We run the laboratories of a group of water works, where every change in the raw water means finding the coagulant dose again. We need a programmable jar test stirrer that mixes, doses and settles in one run, about 100 a year.

1. It takes eight samples of 1 L at once. The operator compares the flocs and reads the volumes from the front.
2. It stirs from 10 to 1200 rpm by a stored program, unattended. Any sample may need its own speed.
3. Each sample gets 10 mL of reagent from our 15 × 80 mm glass test tubes, all eight within 2 s.
4. For settling, the stirrers leave the water within 10 s and clear the beakers, so that these can be taken out. They stay up if the power fails.
5. At least 150 mL of settled water can be drawn from each sample without moving it.
6. A hand or misplaced beaker under the descending stirrers is pressed with no more than 100 N.
7. Water temperature is measured from 0 to 50 °C.
8. Bench space is 1350 × 300 mm and 700 mm high, with everything plugged in but the mains cord. Two people carry it, so at most 55 kg.
9. It runs from an earthed 220 V socket. It is splashed daily with water and coagulant, and a spilled litre must not reach the wiring.
10. Our own technicians repair it with hand tools and pay for the spares. Motors, switches and bearings should be ordinary trade parts. The stirring blades come off for washing without opening the housing.
11. The price is in the middle of the market: sound, but not a showpiece.

The maker is an instrument firm with machining, sheet metal, plastics and electronics assembly. It has outside suppliers for castings, mouldings, springs, gears and finishing.

## Design

## What eight litres ask for

A beaker with a 102 mm bore holds 1 L at a depth of 1,000,000 / 8,171 = 122 mm. A wall 166 mm high leaves 44 mm above the water. Eight full beakers load the deck with 110 N.

A 50 × 40 mm blade at 1200 rpm (20 rev/s) needs, with an assumed power number of 3, 3 × 1000 × 20² × 0.05⁵ / 6.28 = 0.06 N·m. The stirring unit weighs about 5.6 kg, or 55 N. I allow 150 N on the lift for friction, leads and knocks.

## Choices that fix the layout

| Question | Chosen | Rejected, and why |
|---|---|---|
| Eight places | One row, pitch 139 | Two rows of four: the front beakers hide the rear scales and taps |
| Stirring | A motor for each paddle | One motor and a belt: every sample gets the same speed |
| Lifting | Two racks in the side posts | Two screws: they need a belt over two metres long, where a plain shaft joins the racks |
| Lowering | Beam rests on the racks | Beam fixed to them: the drive's rated 300 N would reach a hand |
| Dosing | One rod tips all the tubes | Eight pumps: eight lines to flush at every change of reagent |

The row gives a cabinet 1170 × 250 × 632 mm. Motors ride on the beam above the chamber. Their tops stand at 458 mm and rise by 170 to 628, which sets the height.

## Paddles at 1200 rpm

Each NEMA 17 stepper gives a rated 0.1 N·m against the 0.06 needed. It drives an 8 mm shaft through a rigid sleeve, and its own bearings carry the paddle. The acetal bush in the roof floats by 0.3 mm; it limits a knocked shaft and keeps splashes down.

The beam is a closed 50 × 25 × 3 aluminium tube. Between the motor seats its torsion constant is 4 × (47 × 22)² × 3 / 138 = 93,000 mm⁴. An open channel of that size has about 900, so swinging paddles would twist it far more. I estimate the first resonance in water at 1550 rpm, still to be tested.

## A lift that lowers by weight

A NEMA 23 motor drives a 30:1 worm reducer, two half shafts and two 20-tooth pinions of module 1. Force is 0.2 N·m × 30 × 0.5 / 0.010 m = 300 N, twice the allowance. At 20 mm/s the 170 mm stroke takes 8.5 s. The worm locks when power fails.

Two 16 mm rods with ball bushes guide the beam. Half the load acts 50 mm behind each rod: 75 N × 50 mm = 3.8 N·m. Taken as a couple 50 mm apart in the bush, that is 75 N, against a rating of 1230 N.

A finger at each end of the beam rests on a rack. If a blade lands on something, a finger leaves its rack. Its switch opens after 0.8 mm, and the lift reverses. A hook in the rack's notch limits the lost motion, and so any later drop, to 4 mm. The lower buffers end 1 mm below the lowered beam: if they touched it, one cut 1 mm too long would lift a finger and trip its switch.

Each rack runs in an acetal block that also holds its pinion's bush, so load cannot part the teeth. A hub running in the acetal itself would make every worn bearing a part of our own; the 16 × 18 × 10 mm bush is a trade part. Rack, guide, cover and screw heads fit the 20 mm post.

## Eight doses from one rod

The rod is 8 mm thick and spans 1125 mm. Tubes and clips sweep a radius of 48.7 mm, and the beaker rims lie 56.3 mm from the axis. With about 5.4 N/m on it the rod sags 3 mm, leaving over 4 mm at the middle. A 6 mm rod would sag over 6 mm and leave under 2.

Tubes and doses weigh 0.125 kg, about 14 mm off axis: 0.018 N·m, against 0.17 rated. A 1:1 belt links the rod to a motor of the paddles' type. Tipping by 160° at 120°/s takes 1.3 s.

The rod turns in bought flanged ball bearings, 8 × 12 × 3.5 mm. The right one ends 0.8 mm short of the pulley, where a plain flanged bush 5.5 mm long would run 1 mm into it. The sagging rod slopes by 3.2 × 3 / 1125 = 0.0085 at its ends, or 0.03 mm over a bearing's width, so it is turned 0.05 mm under size.

## Water below, electrics above

Supply, controller and drivers sit in the head. The acrylic deck and its cemented opal seats form one sheet. A 4 mm elastic joint seals it to walls and liner, and sealant under its front edge to the sill. Lamps below light the flocs. The bottom plate has three drains. Water running over the sill can reach the mains switch, and a plain rocker would let it in, so this one is sealed at its face and in its cut-out.

## Pieces and processes

At 100 a year no tooling for moulding or casting pays. Flat blanks, bends and stock bar set the shapes.

| Pieces | Material | Process and what it asks |
|---|---|---|
| Cabinet, chassis | 304 sheet, 1 to 1.5 mm | Laser, brake; clinch nuts where sheet is too thin to tap |
| Back liner | DC01, painted | Laser, brake, powder coat |
| Lamp tray, electrics panel | 5052 | Laser, brake |
| Beam | 6063-T6 tube | Saw, rout all motor seats in one set-up |
| Guide blocks | 6061-T6 | Mill; one shape for both ends |
| Racks, pinions | C45 | Mill racks, hob pinions |
| Half shafts | C45 | Turn, mill |
| Rack arms | S235, 4 mm | Laser |
| Guide rods, couplings | Hardened shafting; 303 | Turn, tap |
| Buffers | Nitrile rubber tube | Saw |
| Paddle shafts, blades, dosing rod | 304 | Bar turned or milled; blades lasered |
| Rack guides, shaft bushes, collars | Acetal | Mill or turn |
| Tube clips | 301 spring strip | Laser, form |
| Deck, seats, beakers | Acrylic | Laser; saw and mill tube |
| Controller board | FR4 | Etch, solder |

Motors, reducer, ball and plain bushes, ball bearings, belt, switches, taps, screen, fan and 24 V supply are trade parts. The supply gives 14.6 A; I estimate a draw of 8 A at most.

## Leads that move

The eight motor leads and the lift-off switches' cores run along the beam and through a ten-link hanging chain to the board. The live lead goes from the rear inlet down the right post to the front switch, and back up to the supply.

## Building and repairing it

The chassis is welded first, then base and deck go in. The beam is built on the bench with motors, blocks and rods, and lowered in whole. Reducer, half shafts, liner and paddles follow, then dosing rod, racks, electrics and covers. Until its rack arms go on, the beam lies 1 mm low on its buffers; it is lifted until the screw holes meet.

One M3 screw frees a blade inside the chamber. With the hood off and the beam raised, 190 mm is free beneath it to reach the motor screws.

## Check against the brief

| Need | Verdict |
|---|---|
| 1. Eight litres, visible | Met: eight beakers, 1 L standing 122 mm deep in a 166 mm wall; scale in front, light below |
| 2. 10 to 1200 rpm | To be tested: resonance, and splashing with 44 mm of freeboard. The vortex's rise at the wall must be worked out first, and the beakers given baffles if it is higher |
| 3. 10 mL within 2 s | Tipping met at 1.3 s; draining to be tested. A leaning tube holds 10.2 mL, almost brimful, with the 0.7 mm wall drawn, but 9.9 mL with 0.8 mm: the buyer's tubes must be measured and, if thicker, rest steeper than 45° |
| 4. Clear within 10 s, stays up | Met: 8.5 s, 31 mm over the rims, self-locking worm |
| 5. 150 mL drawn | Met: 26.4 mm above the tap's axis × 81.7 cm² = 216 mL |
| 6. 100 N | Met at 55 N while the switches work; missed if one sticks closed, at about 600 N |
| 7. 0 to 50 °C | Probe fitted; accuracy to be tested |
| 8. Space, mass | Space met without the guard, for which 30 mm of depth is left: about 1220 × 270 × 632 mm with the probe plugged in. Mass to be tested: the pieces add up to about 51 kg before the guard, against 55; first machine to be weighed and measured with its guard on |
| 9. 220 V, spills | Supply met: earthed inlet, an estimated 8 A at most drawn of 14.6 A; spill to be tested, once the 2.5 mm jig hole in the left wall, which opens into the lamp leads' post, is plugged |
| 10. Repair | Met: motors, switches and bearings are trade parts, and the blades come off inside the chamber |
| 11. Middle price | Not costed; pieces and hours must be priced before the design is frozen |

These points stay open:

- With a stuck lift-off switch, a hook can pull the beam down after 4 mm with about 600 N. Each finger needs a second switch on its own input, so that either one reverses the lift; the post is too narrow for two abreast, so finger and rack top must reach further back to take it, and its two cores need room in the drag chain.
- Going up, nothing relieves the drive, and only 38 mm stays free between blades and roof bushes, where ISO 13854 asks 100 mm for a hand. The guard below must keep hands out.
- Beakers must be slid out level: the resting tubes hang only about 8 mm over the middle rims.
- There is no guard and no emergency stop. The mains switch cuts every drive, and a screen key ends a run, but neither replaces a latching stop button, which must be added at the front. A clear guard must close the front, standing clear of the tubes, which swing out of it by 4 mm, with a switch that cuts power to lift and paddles while it is open; this keeps hands off the rising blades too. The dosing motor must stay on to hold the brimful tubes as they are set in; its peak of 0.29 N·m presses with only 0.29 / 0.049 = 6 N. Still to be worked out are the guard's hinges, the place of its switch, and a feed of its own for the dosing driver, which shares a fuse with the other nine.
- The steppers have no encoders, so a slipping paddle goes unnoticed. For unattended runs each coupling needs a speed pick-up.
- Iron salts left to dry can pit 304, and the harder steel of the rod's bearings sooner, so paddles and rod need rinsing.
- The hood is held by seventeen screws, which slows repairs.

The model that follows has no second switches, guard, stop button or speed pick-ups; all must be drawn and tested before release.

design.py (build123d, millimetres) builds the pieces and their assembly, and ends with product, the parts list, where each made piece names the folder of its shop programs. Its other words: bodies: what moves as one, the first standing still; joins: how the copies of a body hold; joints: a tree, each at 0 in the pose drawn; stops: copies that meet at the end of a range; loops: pins that close a linkage; couples: gears, screws, belts and cables; followers: pushed along until they touch; cables: drawn only; order: each copy with the way it comes from, and how far; show: about six seconds of the product at work; beside: lies by the product; carries: the load of its use; yearly: how many are made in a year; spec: the ratings, loads, sizes and flows of such a product; drives: what moves each axis; tools: tool points with their payload; unit: two parts of one bought reducer or screw. Part 1 of 4:

FILE: design.py
"""Eight-place programmable jar test stirrer.

X runs along the beaker row from its middle, Y from the front face to the rear, Z up from the bench.
The sheets of the cabinet are drawn from that datum; all other pieces lie about their own origin.
"""

import math
from functools import cache

from build123d import *


# ---------------------------------------------------------------- cabinet
LENGTH, DEPTH, TOP = 1170, 250, 632
SKIN_T, CHASSIS_T, COVER_T, LINER_T, TRAY_T = 1.2, 1.5, 1, 1, 2  # sheet gauges
FOOT_D, FOOT_TIP_D, FOOT_H, FOOT_SEAT = 28, 20, 20, 5.5
FOOT_PLACES = [(x, y) for x in (-551, 551) for y in (28, 222)]
OPENING_W, SILL, LINTEL = 1125, 81, 370
KNEE, BROW, LEAN, CHAMFER_RUN = 396, 599, 7, 42  # the fascia's lower and upper fold, its lean, the chamfer's depth
LIP, RETURN, PAN_RIM = 12, 18, 18  # widths of the hidden flanges
WALL_X = OPENING_W / 2  # the chamber's side faces
POST_X = WALL_X + CHASSIS_T  # the hollow posts begin here
REAR_Y = DEPTH - COVER_T  # seat of the rear cover
BROW_Y = (BROW - KNEE) * math.tan(math.radians(LEAN))
FLOOR_Z = FOOT_H + SKIN_T
ROOF_Z = LINTEL + CHASSIS_T
SEAM = 0.5  # between the front skin, the hood and the end walls
EDGE_BREAK = 0.3  # on the outer sheets' open cut edges, brushed on as they are grained; holes under screws, nuts and fittings stay square
HOOD_LINE = [(REAR_Y, TOP - RETURN), (REAR_Y, TOP), (BROW_Y + CHAMFER_RUN, TOP), (BROW_Y, BROW), (0, KNEE)]
SKIN_LINE = [(0, KNEE - SEAM), (0, FOOT_H - SKIN_T), (LIP, FOOT_H - SKIN_T)]
RAIL_L, RAIL_W, RAIL_LAP, RAIL_SCREW_Y = 1080, 22, 14, 14
RAIL_SCREWS = [(x, RAIL_SCREW_Y) for x in (-473, *(side * x for side in (-1, 1) for x in (120, 150, 345, 423, 435)), 357, 507, 521)]  # pan heads under the roof's front edge
PILLARS, PILLAR_L, PILLAR_AF, PILLAR_STUD = [(20, 50), (80, 410), (75, 560)], LENGTH / 2 - COVER_T - POST_X, 7, 8  # y, z of the end walls' screws
DRAINS, DRAIN_D = [(x, 200) for x in (-450, 0, 450)], 6  # in the bottom plate
HEAD_Z, HEAD_W, HEAD_REACH, HEAD_SLOT = 626, 44, 38, 2  # the bulkheads' top flanges hold the guide rods, in slots that set them parallel
BULKHEAD_FOOT = 24
JIG_HOLE = (135, 281)  # y, z in the left wall
LINER_Y, LINER_PLAY, LINER_SHIM = 229, 0.6, 0.5  # play at each side and on top, for its coat, its folds and the welded opening; shims, picked to suit, fill it under the screws
LINER_X, LINER_TOP = WALL_X - LINER_PLAY, LINTEL - LINER_PLAY
LINER_SCREWS = [(LINER_Y + 10.5, z) for z in (120, 333)]  # y, z
# rear cover: x, z of its screws, vents, fan and inlet
TOP_SCREWS = [(x, TOP - 10.5) for x in (-400, 0, 400)]
END_SCREWS = [(LENGTH / 2 - 10.5, z) for z in (60, 320, 580)]
ROOF_SCREWS = [(x, LINTEL + 11) for x in (-250, 250)]
PAN_SCREWS = [(x, SILL - 9) for x in (-250, 250)]
BOTTOM_SCREWS = [(x, FOOT_H + 10.5) for x in (-400, 0, 400)]
COVER_SCREWS = TOP_SCREWS + END_SCREWS + [(-x, z) for x, z in END_SCREWS] + ROOF_SCREWS + PAN_SCREWS + BOTTOM_SCREWS
VENT_L, VENT_W, VENT_PITCH = 60, 4, 10
HEAD_VENTS = [(x, 542) for x in (220, 295, 370)]
BASE_VENTS = [(x, 52) for x in (-300, 0, 300)]
FAN_AT, FAN_S, FAN_T, FAN_P, FAN_BORE, FAN_HUB = (-250, 545), 80, 25, 71.5, 76.4, 35
INLET_AT, INLET_CUT, INLET_P = (490, 430), (27.5, 32), 40  # IEC 60320 C14 with fuse drawer, in the dry head
SWITCH_AT, SWITCH_CUT = (526, 54), (19.2, 13)  # panel cut-out of a KCD1 rocker
SOCKET_AT, SOCKET_HOLE = (214, 560), 12.2  # y, z of the probe's GX12 socket in the left end
EARTH_AT, BOND_AT = (230, 405), (225, 505)  # y, z of the studs in the right bulkhead
HOOD_EARTH_AT, COVER_EARTH_AT = (480, TOP_SCREWS[0][1]), (470, 560)  # x, z
DUCT_Y, GROMMET_HOLE = SOCKET_AT[0], 20  # wires run in the posts at this depth
LOW_DUCT_Z, HIGH_DUCT_Z = 48, 460
LOW_DUCT_Y = {-1: DUCT_Y, 1: 48}  # the mains leads leave the base right behind the switch
DUCTS = [(side, y, z) for side in (-1, 1) for y, z in ((LOW_DUCT_Y[side], LOW_DUCT_Z), (DUCT_Y, HIGH_DUCT_Z))] + [(-1, *SOCKET_AT)]

# ---------------------------------------------------------------- stations
STATIONS, PITCH, ROW_Y = 8, 139, 112
STATION_X = [(k - (STATIONS - 1) / 2) * PITCH for k in range(STATIONS)]
PLATE_Z, DECK_T, SEAT_W, SEAT_R, SEAT_PLAY, LIGHT_W = 83, 4, 115, 3, 0.3, 100
DECK_Z = PLATE_Z + DECK_T
PAN_FRONT = 40  # the deck plate's deep front rim
DECK_JOINT, DECK_HOLE = 4, 5  # the sealed joint round the deck and its screw holes let each end move by 1
DECK_SCREWS = [(x, 40) for x in (-546, *(x + PITCH / 2 for x in STATION_X[:-1]), 546)]
TRAY_L, TRAY_W, TRAY_H, TRAY_FOOT = 1040, 70, 17, 22  # lamp tray
TRAY_SCREWS = [(x, ROW_Y + side * (TRAY_W / 2 + 12)) for x in (-2 * PITCH, 2 * PITCH) for side in (-1, 1)]
LAMP_W, LAMP_T, LAMP_P = 50, 1.6, 40
LAMP_SCREWS = [(x, side * LAMP_P / 2) for x in STATION_X for side in (-1, 1)]
BEAKER_D, BEAKER_H, BEAKER_T = 110, 170, 4
TICK_STEP = 100_000 / (math.pi * (BEAKER_D / 2 - BEAKER_T) ** 2)  # 100 mL
TICK_W, TICK_LONG, TICK_SHORT, TICK_DEPTH, TICKS = 1.5, 19, 9, 1.2, 10  # engraved with a flat mill
TAP_Z, TAP_TURN, TAP_HOLE, TAP_THREAD = 100, 32, 16.5, 16
TAP_REACH, TAP_FLANGE_X, TAP_SEAT_X, TAP_NUT_X = 77, 56, 53.5, 48  # from the beaker's axis
TAP_SEAT_D, TAP_WASHER_D, TAP_WASHER_T = 26, 24, 3
TAP_CAP_Z, TAP_CAP_H, LEVER_TURN, LEVER_PIVOT, LEVER_RANGE = 8, 12, 20, (-4, 26), 60

# ---------------------------------------------------------------- paddles and beam above the roof
SHAFT_D, SHAFT_L, SHAFT_FLAT, FLAT_L = 8, 255, 0.7, 10
BLADE_W, BLADE_H, BLADE_T, SLOT_L, SLOT_W = 50, 40, 1.5, 20, 1.6
BLADE_SCREW, BLADE_FLAT = 5, 1  # from the shaft's end, and the seat for its head
BUSH_D, BUSH_L, BUSH_FLANGE_D, BUSH_FLANGE_T, BUSH_BORE, BUSH_GROOVE_D, BUSH_GROOVE_W = 14, 6, 22, 3, 8.2, 13.4, 1.1
BUSH_FLOAT = 0.3  # a bush finds its shaft within this
BEAM_L, BEAM_W, BEAM_H, BEAM_T, BEAM_Z = 1044, 50, 25, 3, 418  # a closed tube: in water the paddle row first resonates at 1550 rpm or more, against 1200 in use
NEMA17 = dict(side=42.3, length=40, pitch=31, pilot=22, pilot_h=2, shaft=5, shaft_l=24, corner=4.5)
NEMA23 = dict(side=56.4, length=56, pitch=47.14, pilot=38.1, pilot_h=1.6, shaft=8, shaft_l=21, corner=4)
MOTOR_FLAT, MOTOR_PLUG_W, MOTOR_PLUG_OUT, MOTOR_PLUG_BACK = 0.5, 16, 5, 7
COUPLING_D, COUPLING_L, COUPLING_SOCKET, COUPLING_SCREWS = 16, 33, 12.5, (6, 21)  # it reaches up to 2 under the motor, which stiffens the thin shaft
COUPLING_Z = BEAM_Z - 37
SHAFT_TOP = COUPLING_Z + COUPLING_SOCKET
BLADE_Z = SHAFT_TOP - SHAFT_L + SLOT_L - BLADE_H
KEY_HOLE_D, COUPLING_HOLE_D = 6.5, 20

# ---------------------------------------------------------------- lift
# The beam is hooked to the racks with 4 of lost motion, and rests on them by its weight of 55 N. If a blade lands on something, a finger
# leaves its rack, and after 1 its switch stops the lift and sends it up again. So the drive doesn't press, and the beam can't fall more than 4.
STROKE, LIFT_OFF, GUIDE_X, GUIDE_D = 170, 4, 539.5, 16
BEAM_TRAVEL = STROKE + 1  # the racks reach their stops before the beam meets the upper buffers
GUIDE_L = HEAD_Z - CHASSIS_T - ROOF_Z
BALL_BUSH_D, BALL_BUSH_L, BALL_BUSH_SPAN, BALL_BUSH_GROOVE_W, BALL_BUSH_GROOVE_D, BALL_BUSH_CLIP_T = 28, 70, 53, 1.6, 27, 1.5  # LM16L
BUFFER_GAP = 1  # under the lowered beam, so that a buffer cut too long doesn't lift a finger off its rack
BUFFER_D, BUFFER_BORE, BUFFER_L = 28, GUIDE_D - 1, (GUIDE_L - BALL_BUSH_L - BEAM_TRAVEL) / 2 - BUFFER_GAP
TONGUE_PLAY = 1  # at each side and below, for the tube's tolerance and corner radii
BLOCK_H, BLOCK_W = BALL_BUSH_SPAN - 2 * BALL_BUSH_GROOVE_W, BEAM_W - 2 * (BEAM_T + TONGUE_PLAY)
BLOCK_IN, BLOCK_STEP, BLOCK_OUT = -32.5, -17, 18  # along x from the rod
BLOCK_Z = ROOF_Z + BUFFER_L + BUFFER_GAP + (BALL_BUSH_L - BLOCK_H) / 2
TONGUE_H, TONGUE_FROM = BEAM_Z - BEAM_T - BLOCK_Z, BEAM_Z - BEAM_H + BEAM_T + TONGUE_PLAY - BLOCK_Z
TONGUE_SCREWS = [(-24.5, y) for y in (-12, 12)]
ARM_SCREW_Y, ARM_SCREW_Z, SPACER_D, SPACER_L, ARM_T, ARM_EDGE, FINGER_H = 16, (401, 426), 10, 12, 4, 8, 9
ARM_X = GUIDE_X + BLOCK_OUT + SPACER_L
MODULE, PINION_TEETH, BACKLASH, WORM_RATIO = 1, 20, 0.08, 30
PINION_R = MODULE * PINION_TEETH / 2
REDUCER_FOOT, REDUCER_CENTRES, REDUCER_FLANGE_Z, REDUCER_LUG, HOLLOW_D, HOLLOW_L = 40, 30, 55, 5.5, 14, 63  # NMRV 030
REDUCER_SCREWS = [(x, y) for x in (-22, 22) for y in (-27, 44)]
KEY_W, KEY_L, KEY_DEPTH, KEY_AT = 5, 25, 3, 16  # DIN 6885 A
CROSS_Y, CROSS_Z, JOURNAL_D, JOURNAL_L, JOURNAL_PLAY, CROSS_EDGE = 179, ROOF_Z + REDUCER_FOOT, 10, 27.5, 0.02, 0.5
RACK_W, RACK_H, RACK_SCREW_Y, RACK_END, STOP_HEAD_D = 10, 15, -5.5, 6, 7
WAY_T, WAY_H, WAY_FRONT, WAY_REAR = 14.5, 36, -35, 23  # the rack guide; front and rear from the cross shaft
WAY_DEPTH, WAY_BACK, WAY_TIPS = RACK_W + 0.2, MODULE - PINION_R - RACK_H - 0.1, MODULE - PINION_R + 0.3  # its channel; the back wall keeps the mesh within 0.1
WAY_SCREWS = [(x, y) for x in (-29.5, 17) for y in (-12, 12)]
WAY_NUTS = [(CROSS_Y + x, CROSS_Z + y) for x, y in WAY_SCREWS]  # y, z in the bulkheads
SPIGOT_D, SPIGOT_L, SPIGOT_HOLE, HUB_BORE, POCKET_D = 24, 7, 24.3, 16, 2 * (PINION_R + MODULE) + 1
PINION_BUSH_D, PINION_BUSH_L = 18, 10  # bought, with the hub's bore; it lies between a lip in the spigot and the pinion's teeth
RACK_X, RACK_Y = POST_X + WAY_T - WAY_DEPTH / 2, CROSS_Y - PINION_R  # its middle and its pitch line
STOP_Z = (CROSS_Z - (WAY_H + STOP_HEAD_D) / 2 - STROKE, CROSS_Z + (WAY_H + STOP_HEAD_D) / 2)  # two screws in each rack, whose heads meet the guide's cover
HOOK_H, HOOK_PLAY, NOTCH_DEPTH, NOTCH_LAND = 4.5, 1, 4, 4  # an arm's hook lies in a notch in the rack's back, just above the guide
NOTCH_Z, NOTCH_H = CROSS_Z + WAY_H / 2, HOOK_PLAY + HOOK_H + LIFT_OFF
RACK_Z, RACK_TOP, RACK_BACK = STOP_Z[0] - RACK_END, NOTCH_Z + NOTCH_H + NOTCH_LAND, RACK_Y + MODULE - RACK_H
RACK_L = RACK_TOP - RACK_Z
RACK_GAP_Z = CROSS_Z - RACK_Z  # the gap that meshes when the beam is down
HUB_D, HUB_L, PINION_FACE, PIN_D, PIN_L, PIN_AT = HUB_BORE - 0.1, 18, RACK_W, 3, 14, 4.5
PINION_X = RACK_X - PINION_FACE / 2 - HUB_L
HALF_FROM = 0.5  # the cross shaft is two halves, which meet in the reducer
HALF_L, HALF_PIN = PINION_X + JOURNAL_L - HALF_FROM, PINION_X + PIN_AT - HALF_FROM
SENSOR_D, SENSOR_L, SENSOR_GAP, LIMIT_Y, LIMIT_Z = 8, 30, 1, 146, (440, 615)  # each limit switch starts the ramp that ends a stroke
TRIP_L, TRIP_H, TRIP_T, TRIP_PITCH, TRIP_FOOT, TRIP_PIN_D, TRIP_LEAD_Z = 18.5, 9.5, 5.3, 13, 4.5, 1.8, 2.5  # a lift-off switch; heights from its screws
TRIP_FREE, TRIP_PRESSED, TRIP_LEAST = 7.2, 5.6, 5.1  # its plunger's tip below the screws; it switches at 6.4
TRIP_Y, TRIP_Z, FINGER_END = RACK_BACK + 7, RACK_TOP + TRIP_PRESSED, RACK_BACK + 18
TRIP_SCREWS = [(TRIP_Y + side * TRIP_PITCH / 2, TRIP_Z) for side in (-1, 1)]  # y, z
ARM_EYE, ARM_EYE_D = (ROW_Y + ARM_SCREW_Y + 1, RACK_TOP + 1), 8  # y, z of the snap bush that holds the switch's leads in the bulkhead's slot
ARM_SLOT = (ARM_SCREW_Z[0], ARM_EYE[1] - 3 + STROKE)  # centres of that slot's ends

# ---------------------------------------------------------------- dosing
DOSE_Y, DOSE_Z, DOSE_D, DOSE_RANGE = 45, 312, 8, 160
DOSE_FROM, DOSE_TO = -572, 582  # the rod's ends
TUBE_D, TUBE_L, TUBE_T, TUBE_LEAN, TUBE_OFF = 15, 80, 0.7, 45, 13
TUBE_MOUTH = 34
CLIP_T, CLIP_R, CLIP_SQUEEZE, CLIP_JAW, CLIP_TAIL = 0.5, 2, 0.2, (-22, -6), 5
CLIP_SEAT, CLIP_SEAT_L, CLIP_RIB = DOSE_D / 2 - 1, 12, 4.5  # the rod's flats from its axis, their length, and the ribs along a clip's back
CLIP_STOP, CLIP_STOP_REACH = TUBE_MOUTH - TUBE_L, TUBE_OFF + 1.5  # the tab that a tube stands on
COLLAR_D, COLLAR_L, COLLAR_BORE = 22, 11, 8.1
ROD_BEARING_D, ROD_BEARING_L, ROD_BEARING_FLANGE_D, ROD_BEARING_FLANGE_T, ROD_BEARING_BORE = 12, 2.7, 13.6, 0.8, 8.05  # MF128, 3.5 wide with its flange; the bore is drawn with the rod's play
COLLAR_X = WALL_X - ROD_BEARING_FLANGE_T - 0.1 - COLLAR_L
BELT_PITCH, BELT_W, BELT_L, PULLEY_TEETH, PULLEY_X = 2, 6, 280, 20, DOSE_TO  # GT2; the teeth lie next to the bearing
PULLEY_R = PULLEY_TEETH * BELT_PITCH / (2 * math.pi)
BELT_C = (BELT_L - PULLEY_TEETH * BELT_PITCH) / 2
DOSE_MOTOR_Z, MOTOR_SPACER_T, BELT_TAKE_UP = DOSE_Z + BELT_C, 5, 4
VANE_T, VANE_W, HOME_Z = 2, 14, 397

# ---------------------------------------------------------------- screen and electrics
SCREEN_X, BEZEL_W, BEZEL_H, BEZEL_T, BEZEL_R, DISPLAY_W, DISPLAY_H = 155, 287, 197, 4, 15, 222, 130
SCREEN_CUT, SCREEN_BACK, SCREEN_SCREW = (260, 170), 36, (118, 45)
SCREEN_PLUG, GASKET = (-80, -55), (BEZEL_W - 5, BEZEL_H - 5, BEZEL_R - 2.5)
FOAM_T, FOAM_GAP = 3, 2  # the screen's gasket, free and squeezed
CLAMP_X, CLAMP_L = 140, 120
PANEL_Y, PANEL_FROM, PANEL_TO, PANEL_RIM, PANEL_PLAY = 174, 474, 614, 23, 0.3
PANEL_X = WALL_X - PANEL_PLAY  # its screws draw the bulkheads' heads onto it
PANEL_SCREWS = [(PANEL_Y + 14, z) for z in (495, 590)]  # y, z
BOARD_AT, BOARD_L, BOARD_W, BOARD_R, BOARD_T, STANDOFF_L = (-250, 540), 300, 110, 3, 1.6, 10
BOARD_HOLES = [(x, y) for x in (-144, -54, 54, 144) for y in (-49, 49)]
CHANNEL_PITCH, PLUG_ROW = 27, 45
MOTORS = [*(f"paddle {k + 1}" for k in range(STATIONS)), "lift", "dose"]
PLUGS = {name: ((4.5 - k) * CHANNEL_PITCH, -PLUG_ROW) for k, name in enumerate(MOTORS)}
PLUGS |= {name: (x, PLUG_ROW) for name, x in (("supply", -125), ("screen", -100), ("fan", -20), ("home", 38), ("bottom", 70), ("top", 86), ("lamps", 104), ("probe", 125))}
PLUGS |= {f"lift-off {k}": (138, y) for k, y in ((1, 24), (2, 33))}
SUPPLY_AT, SUPPLY_L, SUPPLY_W, SUPPLY_H = (300, 542), 215, 115, 30
SUPPLY_HOLES = [(x, y) for x in (-75, 75) for y in (-25, 25)]
SUPPLY_STEP, SUPPLY_PITCH, TERMINAL_H = 17, 9.5, 16
CHAIN_X, CHAIN_T, CHAIN_W, CHAIN_WALL = STATION_X[0] + PITCH / 2, 15, 25, 2.5
LINK_PITCH, LINK_BEND, LINK_SWING, LINKS = 17, 36, 60, 10  # five links hang straight, five make the bight
CHAIN_R = LINK_PITCH / 2 / math.sin(math.radians(LINK_BEND / 2))
CHAIN_Y = (ROW_Y + BEAM_W / 2 + PANEL_Y) / 2
BIGHT_Z, CHAIN_END = 410, 20
BRACKET_FOOT, BRACKET_REACH, BRACKET_FROM, BRACKET_W = 30, 31, -8, 11
BRACKET_SCREWS = [(x, -1) for x in (13, 23)]  # x, z in the foot
CHAIN_SCREWS = [(PANEL_Y - CHAIN_Y + y, 14.5) for y in (-6, 6)]  # y, z in the flange
LOOM_AT, LOOM_HOLE = (CHAIN_X - 2 * CHAIN_R, 545), 25  # grommet in the electrics panel
SADDLE_BORE, SADDLE_EYE = 12, 8

CLEAR = {3: 3.4, 4: 4.5, 5: 5.5, 6: 6.6}  # ISO 273 medium
THREAD_PITCH = {3: 0.5, 4: 0.7, 5: 0.8, 6: 1}
CLINCH = {3: (4.2, 6.3, 1.5), 4: (5.4, 7.9, 2), 5: (6.4, 8.7, 2)}  # hole, body and height of self-clinching nuts
WIDE = {4: 5.5, 5: 6.6}  # these take up the tolerance between folded and welded sheets
STANDOFF_HOLE, STUD_HOLE = 4.2, 4
BLIND = {4: (9, 11), 5: (10, 12), 6: (13, 16)}  # depth of thread and of tap drill
X, Y, Z = Vector(1, 0, 0), Vector(0, 1, 0), Vector(0, 0, 1)
UPRIGHT = (Align.CENTER, Align.CENTER, Align.MIN)
HANGING = (Align.CENTER, Align.CENTER, Align.MAX)


# ---------------------------------------------------------------- features
def facing(point, normal, x_dir=None):
    """A place whose z points along normal."""
    return Location(Plane(origin=point, z_dir=normal, x_dir=x_dir))


def square(pitch):
    return [(x * pitch / 2, y * pitch / 2) for x in (-1, 1) for y in (-1, 1)]


def beside(line, t):
    """The polyline t to the left of line."""
    points = [Vector(p) for p in line]
    lefts = [Z.cross(b - a).normalized() for a, b in zip(points, points[1:])]
    pairs = zip([lefts[0], *lefts], [*lefts, lefts[-1]])
    return [p + (a + b) * (t / (1 + a.dot(b))) for p, (a, b) in zip(points, pairs)]


def corner(sketch, point):
    return sketch.vertices().sort_by_distance(point)[0]


def strip(line, t, radius=None):
    """Section of a bent sheet. One face follows line, the metal lies to its left; bends have a radius of t unless given."""
    near, far, radius = [Vector(p) for p in line], beside(line, t), radius or t
    with BuildSketch() as section:
        Polygon(*near, *far[::-1], align=None)
        for k in range(1, len(near) - 1):
            left = (near[k] - near[k - 1]).cross(near[k + 1] - near[k]).Z > 0
            fillet(corner(section, near[k]), radius + t * left)
            fillet(corner(section, far[k]), radius + t * (not left))
    return section.sketch


def flange(edge, out, up, length, height, t):
    """A square flange. edge is the middle of its outside corner; the sheet runs along out and folds toward up."""
    section = Plane(origin=edge, x_dir=out, z_dir=out.cross(up)) * strip([(-3 * t, 0), (0, 0), (0, height)], t)
    extrude(section, amount=length / 2, both=True)


def pierce(points, normal, d, depth=3):
    with Locations(*[facing(p, normal) for p in points]):
        Hole(d / 2, depth)


def break_edges(sheet, t, size):
    """Chamfers both rims of each face that is cut through a sheet of thickness t. A size of 0 leaves them as the laser does."""
    across = lambda edge: math.isclose(edge.length, t)
    if size:
        chamfer([edge for face in sheet.faces() if any(map(across, face.edges())) for edge in face.edges() if not across(edge)], size)


def turned(profile):
    """A solid of revolution about z from (r, z) points."""
    with BuildPart() as part:
        with BuildSketch(Plane.XZ):
            Polygon(*profile, align=None)
        revolve(axis=Axis.Z)
    return part.part


def tap_blind(points, normal, d):
    """Blind tapped holes; the tap drill runs on and ends in its 118 degree point."""
    thread, drilled = BLIND[d]
    core = (d - THREAD_PITCH[d]) / 2
    hole = turned([(0, 0), (d / 2, 0), (d / 2, -thread), (core, -thread), (core, -drilled), (0, -drilled - core / math.tan(math.radians(59)))])
    with Locations(*[facing(p, normal) for p in points]):
        add(hole, mode=Mode.SUBTRACT)


def tap_side(z, d, outside):
    """A tapped hole for a set screw, from -y to the axis."""
    with Locations(facing((0, 0, z), -Y)):
        Cylinder(d / 2, outside, align=UPRIGHT, mode=Mode.SUBTRACT)


def rims(part):
    """The circles on the two end faces of a turned piece."""
    ends = part.faces().filter_by(Plane.XY).sort_by(Axis.Z)
    return ends[0].edges() + ends[-1].edges()


FASCIA = facing((SCREEN_X, BROW_Y / 2, (KNEE + BROW) / 2), (-Y).rotate(Axis.X, -LEAN), X)
BOARD = facing((BOARD_AT[0], PANEL_Y + STANDOFF_L, BOARD_AT[1]), Y, -X)
SUPPLY = facing((SUPPLY_AT[0], PANEL_Y + TRAY_T, SUPPLY_AT[1]), Y, X)
MOVING_END = Location((CHAIN_X + CHAIN_T / 2, ROW_Y + BEAM_W / 2, BIGHT_Z))
FIXED_END = Location((LOOM_AT[0] - CHAIN_T / 2, PANEL_Y, BIGHT_Z + STROKE / 2), (0, 0, 180))


def spot(place, *point):
    """Where a point of a placed piece lies in the product."""
    return (place * Location(point)).position


# ---------------------------------------------------------------- cabinet
def make_front_skin(edge_break=EDGE_BREAK):
    """The frame round the opening. It is welded to the chassis on all four sides of it."""
    with BuildPart() as skin:
        extrude(Plane.YZ * strip(SKIN_LINE, SKIN_T), amount=LENGTH / 2, both=True)
        with BuildSketch(Plane.XZ), Locations((0, (SILL + LINTEL) / 2)):
            Rectangle(OPENING_W, LINTEL - SILL)
        extrude(amount=-SKIN_T, mode=Mode.SUBTRACT)
        break_edges(skin, SKIN_T, edge_break)
        with BuildSketch(Plane.XZ), Locations(SWITCH_AT):
            Rectangle(*SWITCH_CUT)
        extrude(amount=-SKIN_T, mode=Mode.SUBTRACT)
    return skin.part


def make_hood(edge_break=EDGE_BREAK):
    """Fascia, chamfer and top, folded from one sheet. It lifts off with the screen."""
    with BuildPart() as hood:
        extrude(Plane.YZ * strip(HOOD_LINE, SKIN_T), amount=LENGTH / 2, both=True)
        break_edges(hood, SKIN_T, edge_break)
        with BuildSketch(Plane(FASCIA)):
            RectangleRounded(*SCREEN_CUT, 3)
        extrude(amount=2 * SKIN_T, both=True, mode=Mode.SUBTRACT)
        pierce([(x, REAR_Y, z) for x, z in TOP_SCREWS], Y, CLINCH[4][0])
        pierce([(HOOD_EARTH_AT[0], REAR_Y, HOOD_EARTH_AT[1])], Y, STUD_HOLE)
    return hood.part


def end_wall(side, edge_break):
    """A screw-on panel over the post, flush in skin and hood. It returns at the front for stiffness and at the rear for the cover."""
    top, shoulder, brow, knee, toe = beside(HOOD_LINE + SKIN_LINE[1:], SKIN_T + SEAM)[1:6]
    front, rear, x = toe.X + 2 * COVER_T, REAR_Y - 2 * COVER_T, side * LENGTH / 2
    with BuildPart() as wall:
        with BuildSketch(Plane.YZ.offset(x)) as outline:
            Polygon((rear, top.Y), shoulder, brow, knee, (front, knee.Y), (front, toe.Y), (rear, toe.Y), align=None)
            fillet([corner(outline, p) for p in (shoulder, brow)], SKIN_T)
        extrude(amount=COVER_T, dir=-side * X)
        break_edges(wall, COVER_T, edge_break)
        low = FLOOR_Z + 2
        for y, out, high, width in ((toe.X, -Y, KNEE - 3, LIP), (REAR_Y, Y, TOP - RETURN - 1, RETURN)):
            flange((x, y, (low + high) / 2), out, -side * X, high - low, width, COVER_T)
        pierce([(x, y, z) for y, z in PILLARS], X, WIDE[4])
        if side < 0:
            pierce([(x, *SOCKET_AT)], X, SOCKET_HOLE)
        pierce([(side * x, REAR_Y, z) for x, z in END_SCREWS], Y, CLINCH[4][0])
    return wall.part


def make_left_end_wall(edge_break=EDGE_BREAK):
    return end_wall(-1, edge_break)


def make_right_end_wall(edge_break=EDGE_BREAK):
    return end_wall(1, edge_break)


def make_front_rail():
    """Welded behind the hood's lower edge, it backs the band over the opening and is screwed to the roof."""
    knee = beside(HOOD_LINE + SKIN_LINE[1:], SKIN_T)[4]
    line = [knee + Y.rotate(Axis.Z, -LEAN) * RAIL_LAP, knee, (SKIN_T, ROOF_Z), (RAIL_W, ROOF_Z)]
    with BuildPart() as rail:
        extrude(Plane.YZ * strip(line, CHASSIS_T), amount=RAIL_L / 2, both=True)
        pierce([(x, y, ROOF_Z) for x, y in RAIL_SCREWS], Z, CLINCH[4][0])
    return rail.part


def make_rear_cover(edge_break=EDGE_BREAK):
    """Vents, fan grille and the inlet's cut-out."""
    with BuildPart() as cover:
        with BuildSketch(Plane.XZ.offset(-DEPTH)):
            with Locations((0, (FOOT_H + TOP - 1) / 2)):
                RectangleRounded(LENGTH - 2, TOP - 1 - FOOT_H, 2)
            with Locations(*HEAD_VENTS), GridLocations(0, VENT_PITCH, 1, 8):
                SlotOverall(VENT_L, VENT_W, mode=Mode.SUBTRACT)
            with Locations(*BASE_VENTS), GridLocations(0, VENT_PITCH, 1, 2):
                SlotOverall(VENT_L, VENT_W, mode=Mode.SUBTRACT)
            for y in range(-32, 33, 8):
                with Locations((FAN_AT[0], FAN_AT[1] + y)):
                    SlotOverall(2 * math.sqrt((FAN_BORE / 2) ** 2 - y**2), VENT_W + 1, mode=Mode.SUBTRACT)
        extrude(amount=COVER_T)
        break_edges(cover, COVER_T, edge_break)
        with BuildSketch(Plane.XZ.offset(-DEPTH)):
            with Locations(*COVER_SCREWS):
                Circle(WIDE[4] / 2)
            with Locations(COVER_EARTH_AT):
                Circle(STUD_HOLE / 2)
            with Locations(FAN_AT), GridLocations(FAN_P, FAN_P, 2, 2):
                Circle(CLEAR[4] / 2)
            with Locations(INLET_AT):
                RectangleRounded(*INLET_CUT, 2)
                with GridLocations(INLET_P, 0, 2, 1):
                    Circle(CLEAR[3] / 2)
        extrude(amount=COVER_T, mode=Mode.SUBTRACT)
    return cover.part


def make_bottom_plate(edge_break=EDGE_BREAK):
    middle = (SKIN_T + REAR_Y) / 2
    with BuildPart() as plate:
        with Locations((0, middle, FOOT_H)):
            Box(LENGTH - 3, REAR_Y - 5 * SKIN_T, SKIN_T, align=UPRIGHT)
        pierce([(x, y, FOOT_H) for x, y in DRAINS], Z, DRAIN_D)
        break_edges(plate, SKIN_T, edge_break)
        for side, y in ((-1, SKIN_T), (1, REAR_Y)):  # the rims slide between the bulkheads' feet
            flange((0, y, FOOT_H), side * Y, Z, 2 * (POST_X - BULKHEAD_FOOT - 2), PAN_RIM, SKIN_T)
        pierce([(x, y, FOOT_H) for x, y in FOOT_PLACES], Z, WIDE[5])
        pierce([(x, y, FOOT_H) for x, y in TRAY_SCREWS], Z, CLEAR[4])
        pierce([(x, REAR_Y, z) for x, z in BOTTOM_SCREWS], Y, CLINCH[4][0])
    return plate.part


def bulkhead(side):
    """The chamber's side wall. It runs on into base and head."""
    low, high, rear = FLOOR_Z + 2 * CHASSIS_T, HEAD_Z - 2 * CHASSIS_T, REAR_Y - 2
    outline = [(SKIN_T, low), (rear, low), (rear, high - 32), (rear - 32, high), (ROW_Y - HEAD_W, high), (14, DOSE_MOTOR_Z + 35), (SKIN_T, KNEE - 6)]
    with BuildPart() as wall:
        with BuildSketch(Plane.YZ.offset(side * WALL_X)):
            Polygon(*outline, align=None)
            with Locations((ROW_Y + ARM_SCREW_Y, sum(ARM_SLOT) / 2)):  # way for the rack arm's spacers and lead
                SlotCenterToCenter(ARM_SLOT[1] - ARM_SLOT[0], SPACER_D + 4, rotation=90, mode=Mode.SUBTRACT)
            holes = [((CROSS_Y, CROSS_Z), SPIGOT_HOLE), ((DOSE_Y, DOSE_Z), ROD_BEARING_D)]  # the first locates the rack guide; the second is reamed
            holes += [(p, CLINCH[4][0]) for p in WAY_NUTS + PILLARS]
            holes += [(p, WIDE[4]) for p in LINER_SCREWS + PANEL_SCREWS]
            holes += [((y, z), GROMMET_HOLE) for wall_side, y, z in DUCTS if wall_side == side]
            if side < 0:
                holes += [(JIG_HOLE, 2.5)]
                with Locations((DOSE_Y, HOME_Z), *[(LIMIT_Y, z) for z in LIMIT_Z]):  # the switches are set in slots
                    SlotCenterToCenter(3, SENSOR_D + 0.4, rotation=90, mode=Mode.SUBTRACT)
            else:
                holes += [(EARTH_AT, STUD_HOLE), (BOND_AT, STUD_HOLE)]
                with Locations((DOSE_Y, DOSE_MOTOR_Z)):  # slots tension the belt
                    SlotCenterToCenter(BELT_TAKE_UP, 18, rotation=90, mode=Mode.SUBTRACT)
                    with Locations(*square(NEMA17["pitch"])):
                        SlotCenterToCenter(BELT_TAKE_UP, CLEAR[3], rotation=90, mode=Mode.SUBTRACT)
            for point, d in holes:
                with Locations(point):
                    Circle(d / 2, mode=Mode.SUBTRACT)
        extrude(amount=CHASSIS_T, dir=side * X)
        flange((side * POST_X, DEPTH / 2, FLOOR_Z), -Z, -side * X, DEPTH - 12, BULKHEAD_FOOT, CHASSIS_T)
        flange((side * POST_X, ROW_Y, HEAD_Z), Z, -side * X, HEAD_W, HEAD_REACH, CHASSIS_T)
        pierce([(x, y, FLOOR_Z) for x, y in FOOT_PLACES if x * side > 0], Z, CLINCH[5][0])
        with BuildSketch(Plane.XY.offset(HEAD_Z)), Locations((side * GUIDE_X, ROW_Y)):
            SlotCenterToCenter(HEAD_SLOT, CLEAR[6])
        extrude(amount=-CHASSIS_T, mode=Mode.SUBTRACT)
    return wall.part


def make_left_bulkhead():
    return bulkhead(-1)


def make_right_bulkhead():
    return bulkhead(1)


def make_deck_plate():
    """A pan under the blue deck, with a light window for each beaker. Its deep front rim is welded to the skin, the rear cover carries its back."""
    front = SKIN_T
    length, depth, middle = OPENING_W - 4 * CHASSIS_T, REAR_Y - front - 4 * CHASSIS_T, (front + REAR_Y) / 2
    with BuildPart() as plate:
        with BuildSketch(Plane.XY.offset(PLATE_Z)):
            with Locations((0, middle)):
                Rectangle(length, depth)
            with Locations(*[(x, ROW_Y) for x in STATION_X]):
                RectangleRounded(LIGHT_W, LIGHT_W, 10, mode=Mode.SUBTRACT)
            with Locations(*DECK_SCREWS):
                Circle(CLINCH[3][0] / 2, mode=Mode.SUBTRACT)
        extrude(amount=-CHASSIS_T)
        for side, y, rim in ((-1, front, PAN_FRONT), (1, REAR_Y, PAN_RIM)):
            flange((0, y, PLATE_Z), side * Y, -Z, length - 4, rim, CHASSIS_T)
            flange((side * WALL_X, middle, PLATE_Z), side * X, -Z, depth - 4, PAN_RIM, CHASSIS_T)
        with BuildSketch(Plane.XZ.offset(-front)), Locations((SWITCH_AT[0], SWITCH_AT[1] - 10)):  # the rim clears the switch
            RectangleRounded(SWITCH_CUT[0] + 10, SWITCH_CUT[1] + 28, 4)
        extrude(amount=-CHASSIS_T, mode=Mode.SUBTRACT)
        pierce([(x, REAR_Y, z) for x, z in PAN_SCREWS], Y, CLINCH[4][0])
    return plate.part


def make_roof():
    """The chamber's roof carries the lift."""
    length, depth = OPENING_W - 4 * CHASSIS_T, REAR_Y - SKIN_T - 2 * CHASSIS_T
    holes = [((x, ROW_Y), BUSH_D + 2 * BUSH_FLOAT) for x in STATION_X] + [(p, WIDE[4]) for p in RAIL_SCREWS]
    holes += [((x, CROSS_Y + y), CLEAR[6]) for x, y in REDUCER_SCREWS]
    holes += [((side * GUIDE_X, ROW_Y), CLEAR[6]) for side in (-1, 1)]
    with BuildPart() as roof:
        with BuildSketch(Plane.XY.offset(LINTEL)):
            with Locations((0, SKIN_T + depth / 2)):
                Rectangle(length, depth)
            for point, d in holes:
                with Locations(point):
                    Circle(d / 2, mode=Mode.SUBTRACT)
        extrude(amount=CHASSIS_T)
        flange((0, REAR_Y, LINTEL), Y, Z, length - 4, PAN_RIM, CHASSIS_T)
        for side in (-1, 1):
            flange((side * WALL_X, SKIN_T + depth / 2, LINTEL), side * X, Z, depth - 4, PAN_RIM - 2, CHASSIS_T)
        pierce([(x, REAR_Y, z) for x, z in ROOF_SCREWS], Y, CLINCH[4][0])
    return roof.part


def make_back_liner():
    length, height, middle = 2 * LINER_X - 4 * LINER_T, LINER_TOP - PLATE_Z - 4 * LINER_T, (LINER_TOP + PLATE_Z) / 2
    with BuildPart() as liner:
        with Locations(facing((0, LINER_Y, middle), Y, X)):
            Box(length, height, LINER_T, align=UPRIGHT)
        for side, z in ((-1, PLATE_Z), (1, LINER_TOP)):
            flange((0, LINER_Y, z), side * Z, Y, length - 2, LIP, LINER_T)
            flange((side * LINER_X, LINER_Y, middle), side * X, Y, height - 2, RETURN, LINER_T)
            pierce([(side * LINER_X, y, z) for y, z in LINER_SCREWS], X, CLINCH[4][0])
    return liner.part


def make_deck():
    """With its seats cemented in, it is one watertight sheet. It slides on the deck plate and covers the sill."""
    with BuildPart() as deck:
        with BuildSketch():
            Rectangle(OPENING_W - 2 * DECK_JOINT, LINER_Y - DECK_JOINT, align=(Align.CENTER, Align.MIN))
            with Locations(*[(x, ROW_Y) for x in STATION_X]):
                RectangleRounded(SEAT_W + SEAT_PLAY, SEAT_W + SEAT_PLAY, SEAT_R, mode=Mode.SUBTRACT)
            with Locations(*DECK_SCREWS):
                Circle(DECK_HOLE / 2, mode=Mode.SUBTRACT)
        extrude(amount=DECK_T)
    return deck.part


def make_seat():
    with BuildPart() as seat:
        with BuildSketch():
            RectangleRounded(SEAT_W, SEAT_W, SEAT_R)
        extrude(amount=DECK_T)
    return seat.part


def make_lamp_tray():
    """A hat section that spreads the lamps' heat."""
    half = [(TRAY_W / 2, TRAY_H), (TRAY_W / 2, TRAY_T), (TRAY_W / 2 + TRAY_FOOT, TRAY_T)]
    with BuildPart() as tray:
        extrude(Plane.YZ * strip(half[::-1] + [(-y, z) for y, z in half], TRAY_T), amount=TRAY_L / 2, both=True)
        pierce([(x, y - ROW_Y, 0) for x, y in TRAY_SCREWS], Z, CLINCH[4][0])
        pierce([(x, y, TRAY_H) for x, y in LAMP_SCREWS], Z, CLINCH[3][0])
    return tray.part


def make_electrics_panel():
    """Carries supply and board, and braces the heads of the bulkheads."""
    length, height = 2 * PANEL_X - 4 * TRAY_T, PANEL_TO - PANEL_FROM - 2 * TRAY_T
    with BuildPart() as panel:
        with Locations(facing((0, PANEL_Y, PANEL_FROM + height / 2), Y, X)):
            Box(length, height, TRAY_T, align=UPRIGHT)
        flange((0, PANEL_Y, PANEL_TO), Z, Y, length - 4, PAN_RIM, TRAY_T)
        for side in (-1, 1):
            flange((side * PANEL_X, PANEL_Y, PANEL_FROM + height / 2), side * X, Y, height - 4, PANEL_RIM, TRAY_T)
            pierce([(side * PANEL_X, y, z) for y, z in PANEL_SCREWS], X, CLINCH[4][0])
        pierce([spot(BOARD, x, y, -STANDOFF_L) for x, y in BOARD_HOLES], Y, STANDOFF_HOLE)
        pierce([spot(SUPPLY, x, y, 0) for x, y in SUPPLY_HOLES], Y, CLEAR[4])
        pierce([spot(FIXED_END, x, 0, z) for x, z in BRACKET_SCREWS], Y, CLINCH[3][0])
        pierce([(LOOM_AT[0], PANEL_Y, LOOM_AT[1])], Y, LOOM_HOLE)
    return panel.part


def make_screen_clamp():
    """Screwed to the screen's back, its leg presses on the fascia."""
    x, y = SCREEN_SCREW
    line = [(x - 8, -SCREEN_BACK - CHASSIS_T), (CLAMP_X, -SCREEN_BACK - CHASSIS_T), (CLAMP_X, -SKIN_T)]
    with BuildPart() as clamp:
        extrude(Plane.XZ * strip(line, CHASSIS_T), amount=CLAMP_L / 2, both=True)
        pierce([(x, side * y, -SCREEN_BACK) for side in (-1, 1)], Z, CLEAR[4])
    return clamp.part


def make_chain_bracket():
    with BuildPart() as bracket:
        with Locations((2 * CHASSIS_T, 0, BRACKET_FROM)):
            Box(BRACKET_FOOT - 2 * CHASSIS_T, CHASSIS_T, CHAIN_END - BRACKET_FROM, align=Align.MIN)
        flange((0, 0, CHAIN_END - BRACKET_W / 2), -X, Y, BRACKET_W, BRACKET_REACH, CHASSIS_T)
        pierce([(x, 0, z) for x, z in BRACKET_SCREWS], Y, CLEAR[3])
        pierce([(0, y, z) for y, z in CHAIN_SCREWS], X, CLEAR[3])
    return bracket.part


def make_controller_board():
    with BuildPart() as board:
        with BuildSketch():
            RectangleRounded(BOARD_L, BOARD_W, BOARD_R)
            with Locations(*BOARD_HOLES):
                Circle(1.6, mode=Mode.SUBTRACT)
        extrude(amount=BOARD_T)
    return board.part


# ---------------------------------------------------------------- paddles
BEAM_SCREWS = [(side * (GUIDE_X + x), y) for side in (-1, 1) for x, y in TONGUE_SCREWS]
MOTOR_SCREWS = [(x + u, v) for x in STATION_X for u, v in square(NEMA17["pitch"])]
KEY_HOLES = [(x, -BEAM_W / 2, COUPLING_Z + COUPLING_SCREWS[1] - BEAM_Z) for x in STATION_X]
BRACKET_HOLES = [(CHAIN_X + CHAIN_T / 2 + x, BEAM_W / 2, BIGHT_Z + z - BEAM_Z) for x, z in BRACKET_SCREWS]
MOTOR_SEAT_D = NEMA17["pilot"] + 0.1


def make_beam():
    """A rectangular tube with eight NEMA 17 seats."""
    with BuildPart() as beam:
        Box(BEAM_L, BEAM_W, BEAM_H, align=HANGING)
        with Locations((0, 0, -BEAM_T)):
            Box(BEAM_L, BEAM_W - 2 * BEAM_T, BEAM_H - 2 * BEAM_T, align=HANGING, mode=Mode.SUBTRACT)
        pierce([(x, 0, 0) for x in STATION_X], Z, MOTOR_SEAT_D, BEAM_T)
        pierce([(x, y, 0) for x, y in MOTOR_SCREWS], Z, CLEAR[3], BEAM_T)
        pierce([(x, y, 0) for x, y in BEAM_SCREWS], Z, CLEAR[5], BEAM_T)
        pierce([(x, 0, -BEAM_H) for x in STATION_X], Z, COUPLING_HOLE_D, BEAM_T)
        pierce([(x, y, -BEAM_H) for x, y in MOTOR_SCREWS], Z, KEY_HOLE_D, BEAM_T)  # way in for the motors' screws
        pierce(KEY_HOLES, Y, KEY_HOLE_D, BEAM_T)  # way in for the couplings' set screws
        pierce(BRACKET_HOLES, Y, 3, BEAM_T)  # tapped M3
    return beam.part


def make_coupling():
    with BuildPart() as sleeve:
        Cylinder(COUPLING_D / 2, COUPLING_L, align=UPRIGHT)
        Hole(NEMA17["shaft"] / 2, COUPLING_L)
        Hole(SHAFT_D / 2, COUPLING_SOCKET)
        chamfer(rims(sleeve), 0.4)
        for z in COUPLING_SCREWS:
            tap_side(z, 4, COUPLING_D)
    return sleeve.part


FLAT_AT = COUPLING_SCREWS[0] - COUPLING_SOCKET
BLADE_SCREW_AT = BLADE_SCREW - SHAFT_L


def make_paddle_shaft():
    """One screw draws its slotted end shut on the blade, which comes off in the chamber."""
    with BuildPart() as shaft:
        Cylinder(SHAFT_D / 2, SHAFT_L, align=HANGING)
        chamfer(rims(shaft), 0.5)
        with Locations(facing((0, SHAFT_FLAT - SHAFT_D / 2, FLAT_AT), -Y, X)):  # flat for the set screw
            Box(SHAFT_D, FLAT_L, SHAFT_D, align=UPRIGHT, mode=Mode.SUBTRACT)
        with Locations((0, 0, -SHAFT_L)):
            Box(2 * SHAFT_D, SLOT_W, SLOT_L, align=UPRIGHT, mode=Mode.SUBTRACT)
        with Locations(facing((0, BLADE_FLAT - SHAFT_D / 2, BLADE_SCREW_AT), -Y, X)):  # seat and holes for the blade's screw
            Box(SHAFT_D, FLAT_L, SHAFT_D, align=UPRIGHT, mode=Mode.SUBTRACT)
            Hole(CLEAR[3] / 2, SHAFT_D / 2 - BLADE_FLAT)
            Hole(3 / 2, SHAFT_D)  # tapped M3
    return shaft.part


def make_blade():
    with BuildPart() as blade:
        with BuildSketch(Plane.XZ):
            RectangleRounded(BLADE_W, BLADE_H, 2)
            with Locations((0, BLADE_H / 2 - SLOT_L + BLADE_SCREW)):
                Circle(CLEAR[3] / 2, mode=Mode.SUBTRACT)
        extrude(amount=BLADE_T / 2, both=True)
    return blade.part


def make_shaft_bush():
    """Steadies a paddle in the roof and guards the head from splashes."""
    with BuildPart() as bush:
        Cylinder(BUSH_FLANGE_D / 2, BUSH_FLANGE_T, align=HANGING)
        Cylinder(BUSH_D / 2, BUSH_L, align=UPRIGHT)
        Hole(BUSH_BORE / 2, BUSH_L)
        chamfer(rims(bush), 0.4)
        with BuildSketch(Plane.XY.offset(CHASSIS_T)):  # groove for a DIN 471 circlip
            Circle(BUSH_D)
            Circle(BUSH_GROOVE_D / 2, mode=Mode.SUBTRACT)
        extrude(amount=BUSH_GROOVE_W, mode=Mode.SUBTRACT)
    return bush.part


# ---------------------------------------------------------------- lift
BLOCK_END_HOLES = [(BLOCK_OUT, y, z - BLOCK_Z) for y in (-ARM_SCREW_Y, ARM_SCREW_Y) for z in ARM_SCREW_Z]


def make_guide_block():
    """Holds a ball bush; its tongue plugs an end of the beam. It serves left and right, so the rack arm's holes stand on both sides."""
    with BuildPart() as block:
        with Locations(((BLOCK_IN + BLOCK_OUT) / 2, 0, 0)):
            Box(BLOCK_OUT - BLOCK_IN, BLOCK_W, BLOCK_H, align=UPRIGHT)
        with Locations(*[((BLOCK_IN + BLOCK_STEP) / 2, 0, z) for z in (TONGUE_H, TONGUE_FROM - BLOCK_H)]):
            Box(BLOCK_STEP - BLOCK_IN, BLOCK_W, BLOCK_H, align=UPRIGHT, mode=Mode.SUBTRACT)
        Hole(BALL_BUSH_D / 2, BLOCK_H)
        chamfer(block.edges().filter_by(GeomType.CIRCLE), 0.3)
        tap_blind([(x, y, TONGUE_H) for x, y in TONGUE_SCREWS], Z, 5)
        tap_blind(BLOCK_END_HOLES, X, 5)
    return block.part


def make_guide_rod():
    with BuildPart() as rod:
        Cylinder(GUIDE_D / 2, GUIDE_L, align=UPRIGHT)
        chamfer(rims(rod), 0.6)
        tap_blind([(0, 0, GUIDE_L)], Z, 6)
        tap_blind([(0, 0, 0)], -Z, 6)
    return rod.part


def make_buffer():
    with BuildPart() as buffer:
        Cylinder(BUFFER_D / 2, BUFFER_L, align=UPRIGHT)
        Hole(BUFFER_BORE / 2)
    return buffer.part


RACK_HOLES = [(RACK_SCREW_Y, z - RACK_Z) for z in STOP_Z]
TOOTH_PITCH, FLANK = math.pi * MODULE, math.radians(20)

def make_rack():
    """Module 1; the pitch line lies on y = 0."""
    root, tip = -1.25 * MODULE, MODULE
    half = lambda y: TOOTH_PITCH / 4 + y * math.tan(FLANK)
    gaps = [(0, RACK_GAP_Z % TOOTH_PITCH + k * TOOTH_PITCH) for k in range(int(RACK_L / TOOTH_PITCH) + 2)]
    with BuildPart() as rack:
        with BuildSketch(Plane.YZ):
            with Locations((tip - RACK_H / 2, RACK_L / 2)):
                Rectangle(RACK_H, RACK_L)
            with Locations(*gaps):
                Polygon((root, -half(root)), (tip, -half(tip)), (tip, half(tip)), (root, half(root)), align=None, mode=Mode.SUBTRACT)
            with Locations(*RACK_HOLES):  # tapped M4 for the stop screws
                Circle(2, mode=Mode.SUBTRACT)
            with Locations((tip - RACK_H, NOTCH_Z - RACK_Z)):  # notch for the arm's hook
                Rectangle(NOTCH_DEPTH, NOTCH_H, align=Align.MIN, mode=Mode.SUBTRACT)
        extrude(amount=RACK_W / 2, both=True)
    return rack.part


def on_arm(y, z):
    """A point of the product in a rack arm's plane, where the lower screw lies on the origin."""
    return y - ROW_Y - ARM_SCREW_Y, z - ARM_SCREW_Z[0]


def make_rack_arm():
    """Its finger rests on top of a rack and carries a lift-off switch; its hook lies in the rack's notch. The web behind them is the limit switches' target."""
    reach, under = on_arm(FINGER_END, RACK_TOP)
    tip, low = on_arm(RACK_BACK + NOTCH_DEPTH - HOOK_PLAY, NOTCH_Z + HOOK_PLAY)
    throat, high = tip - NOTCH_DEPTH - 0.5, low + HOOK_H
    heel = throat - HOOK_H
    with BuildPart() as arm:
        with BuildSketch() as outline:
            Polygon((-ARM_EDGE, -ARM_EDGE), (ARM_EDGE, -ARM_EDGE), (ARM_EDGE, high), (heel - HOOK_H / 2, high), (heel, low), (tip, low), (tip, high), (throat, high),
                    (throat, under), (reach, under), (reach, under + FINGER_H), (-ARM_EDGE, under + FINGER_H), align=None)
            fillet([v for v in outline.vertices() if not throat - 0.1 < v.X < tip + 0.1], 2)
            fillet([corner(outline, (x, y)) for x, y in ((tip, low), (tip, high), (throat, high), (throat, under))], 0.5)
            with Locations(*[on_arm(ROW_Y + ARM_SCREW_Y, z) for z in ARM_SCREW_Z]):
                Circle(CLEAR[5] / 2, mode=Mode.SUBTRACT)
            with Locations(*[on_arm(*p) for p in TRIP_SCREWS]):  # tapped M3
                Circle(3 / 2, mode=Mode.SUBTRACT)
            with Locations(on_arm(*ARM_EYE)):
                Circle(ARM_EYE_D / 2, mode=Mode.SUBTRACT)
        extrude(amount=ARM_T / 2, both=True)
    return arm.part


def make_pinion():
    """Its hub runs in a bush in the rack guide; the teeth's two ends locate the half shaft."""
    base, root, tip = PINION_R * math.cos(FLANK), PINION_R - 1.25 * MODULE, PINION_R + MODULE
    involute = lambda a: math.tan(a) - a
    half = lambda r: (TOOTH_PITCH / 2 - BACKLASH) / (2 * PINION_R) + involute(FLANK) - involute(math.acos(min(base / r, 1)))
    point = lambda r, side: (r * math.cos(half(r)), side * r * math.sin(half(r)))
    radii = [base + (tip - base) * k / 5 for k in range(6)]
    with BuildSketch() as tooth:
        with BuildLine():
            for side in (-1, 1):
                Polyline((0, 0), point(base, side))
                Spline([point(r, side) for r in radii])
            ThreePointArc(point(tip, -1), (tip, 0), point(tip, 1))
        make_face()
    with BuildPart() as pinion:
        with BuildSketch(Plane.XY.offset(HUB_L)):
            Circle(root)
            with PolarLocations(0, PINION_TEETH):
                add(tooth.sketch)
        extrude(amount=PINION_FACE)
        Cylinder(HUB_D / 2, HUB_L, align=UPRIGHT)
        Hole(JOURNAL_D / 2, HUB_L + PINION_FACE)
        chamfer([e for e in rims(pinion).filter_by(GeomType.CIRCLE) if e.radius < HUB_BORE / 2], 0.4)
        pierce([(0, 0, PIN_AT)], Y, PIN_D, HUB_D)
    return pinion.part


CROSS_END = [(JOURNAL_D - JOURNAL_PLAY - 2 * CROSS_EDGE, 0), (JOURNAL_D - JOURNAL_PLAY, CROSS_EDGE), (JOURNAL_D - JOURNAL_PLAY, JOURNAL_L),
             (HOLLOW_D - 2 * CROSS_EDGE, JOURNAL_L), (HOLLOW_D, JOURNAL_L + CROSS_EDGE)]  # diameter, and distance from the end


def make_half_shaft():
    """Keyed in the reducer's hollow shaft at z = 0, with a seat for the pinion at the far end."""
    inner = [(HOLLOW_D / 2, CROSS_EDGE), (HOLLOW_D / 2 - CROSS_EDGE, 0), (0, 0)]
    with BuildPart() as shaft:
        add(turned([(0, HALF_L), *((d / 2, HALF_L - z) for d, z in CROSS_END), *inner]))
        with BuildSketch(Plane.XZ.offset(KEY_DEPTH - HOLLOW_D / 2)), Locations((0, KEY_AT)):
            SlotOverall(KEY_L, KEY_W, rotation=90)
        extrude(amount=-KEY_DEPTH, mode=Mode.SUBTRACT)
        pierce([(0, 0, HALF_PIN)], Y, PIN_D, JOURNAL_D)
    return shaft.part


def make_rack_guide():
    """Seat of a pinion's bush and channel of its rack in one block, so that no load parts their teeth. It serves left and right."""
    with BuildPart() as block:
        with Locations(((WAY_FRONT + WAY_REAR) / 2, 0, 0)):
            Box(WAY_REAR - WAY_FRONT, WAY_H, WAY_T, align=UPRIGHT)
        Cylinder(SPIGOT_D / 2, SPIGOT_L, align=HANGING)
        with BuildSketch(Plane.XY.offset(WAY_T)):
            with Locations(((WAY_BACK + WAY_TIPS) / 2, 0)):
                Rectangle(WAY_TIPS - WAY_BACK, WAY_H)
            Circle(POCKET_D / 2)
            Rectangle(-WAY_TIPS, POCKET_D, align=(Align.MAX, Align.CENTER))
        extrude(amount=-WAY_DEPTH, mode=Mode.SUBTRACT)
        Hole(HUB_BORE / 2 + 0.25, WAY_T)
        with Locations((0, 0, WAY_T - WAY_DEPTH)):  # seat of the pinion's bush
            Cylinder(PINION_BUSH_D / 2, PINION_BUSH_L, align=HANGING, mode=Mode.SUBTRACT)
        chamfer(block.faces().sort_by(Axis.Z)[0].edges(), 0.4)
        pierce([(x, y, 0) for x, y in WAY_SCREWS], Z, CLEAR[4], WAY_T)
    return block.part


def make_rack_cover():
    """Shuts rack and pinion in their guide; its edges are the rack's stops."""
    with BuildPart() as cover:
        with BuildSketch():
            with Locations(((WAY_FRONT + WAY_REAR) / 2, 0)):
                RectangleRounded(WAY_REAR - WAY_FRONT, WAY_H, 2)
            with Locations(*WAY_SCREWS):
                Circle(CLEAR[4] / 2, mode=Mode.SUBTRACT)
        extrude(amount=CHASSIS_T)
    return cover.part


# ---------------------------------------------------------------- dosing
def make_dosing_rod():
    """The tubes' clips are screwed onto flats at -y, which line them up."""
    with BuildPart() as rod:
        with Locations(facing((DOSE_FROM, 0, 0), X)):
            Cylinder(DOSE_D / 2, DOSE_TO - DOSE_FROM, align=UPRIGHT)
        with Locations(*[facing((x, -CLIP_SEAT, 0), -Y, X) for x in STATION_X]):
            Box(CLIP_SEAT_L, DOSE_D, DOSE_D, align=UPRIGHT, mode=Mode.SUBTRACT)
        pierce([(x, 0, 0) for x in STATION_X], Y, 3, DOSE_D)  # tapped M3
        tap_blind([(DOSE_FROM, 0, 0)], -X, 4)  # for the home vane
    return rod.part


def make_rod_bearing():
    """Bought, and pressed into a bulkhead; the collar behind its flange keeps it there. Rings and balls are drawn as one."""
    with BuildPart() as bearing:
        Cylinder(ROD_BEARING_FLANGE_D / 2, ROD_BEARING_FLANGE_T, align=HANGING)
        Cylinder(ROD_BEARING_D / 2, ROD_BEARING_L, align=UPRIGHT)
        Hole(ROD_BEARING_BORE / 2, ROD_BEARING_L)
        chamfer(rims(bearing), 0.2)
    return bearing.part


COLLAR_EDGE = 1.5


def make_collar():
    with BuildPart() as collar:
        Cylinder(COLLAR_D / 2, COLLAR_L, align=UPRIGHT)
        chamfer(rims(collar), COLLAR_EDGE)
        Hole(COLLAR_BORE / 2, COLLAR_L)
        tap_side(COLLAR_L / 2, 3, COLLAR_D)
    return collar.part


def make_tube_clip():
    """The tube lies along z, before -y. Each jaw holds it between two flats, and a tab under its bottom sets its depth.
    The jaws' roots run on as ribs, so that the back is a channel from the screw down to the tab."""
    reach, back = TUBE_D / 2 - CLIP_SQUEEZE, -CLIP_SEAT - CLIP_T
    centre, rib_from = TUBE_OFF + back, CLIP_STOP + CLIP_R + 1
    point, jaw = Vector((reach - centre * math.sin(math.radians(15))) / math.cos(math.radians(15)), 0), []
    for angle, length in ((75, centre / math.cos(math.radians(15)) + reach * (math.tan(math.radians(22.5)) - math.tan(math.radians(15)))), (120, 5.5), (60, 3.5), (0, 0)):
        jaw.append(Vector(point.X, back - point.Y))
        point += X.rotate(Axis.Z, angle) * length
    rib = [jaw[0], jaw[0] + X.rotate(Axis.Z, -75) * CLIP_RIB]
    tongue = 2 * (jaw[0].X - CLIP_R * math.tan(math.radians(37.5)))
    jaws, channel = (strip([(-p.X, p.Y) for p in half[::-1]] + half, CLIP_T, CLIP_R) for half in (jaw, rib))
    wings = jaws - channel
    with BuildPart() as clip:
        extrude(Plane.XY.offset(rib_from) * jaws, amount=CLIP_TAIL - rib_from, dir=Z)
        for low, high in ((rib_from, CLIP_JAW[0]), (CLIP_JAW[1], CLIP_TAIL)):
            extrude(Plane.XY.offset(low) * wings, amount=high - low, dir=Z, mode=Mode.SUBTRACT)
        corners = [(side * rib[1].X, rib[1].Y, z) for side in (-1, 1) for z in (rib_from, *CLIP_JAW, CLIP_TAIL)]
        fillet([min(clip.edges(), key=lambda e: (e.center() - Vector(p)).length) for p in corners], 1.5)
        extrude(Plane.YZ * strip([(back, rib_from), (back, CLIP_STOP), (-CLIP_STOP_REACH, CLIP_STOP)], CLIP_T, CLIP_R), amount=tongue / 2, both=True)
        pierce([(0, back, 0)], Y, CLEAR[3], CLIP_T)
    return clip.part
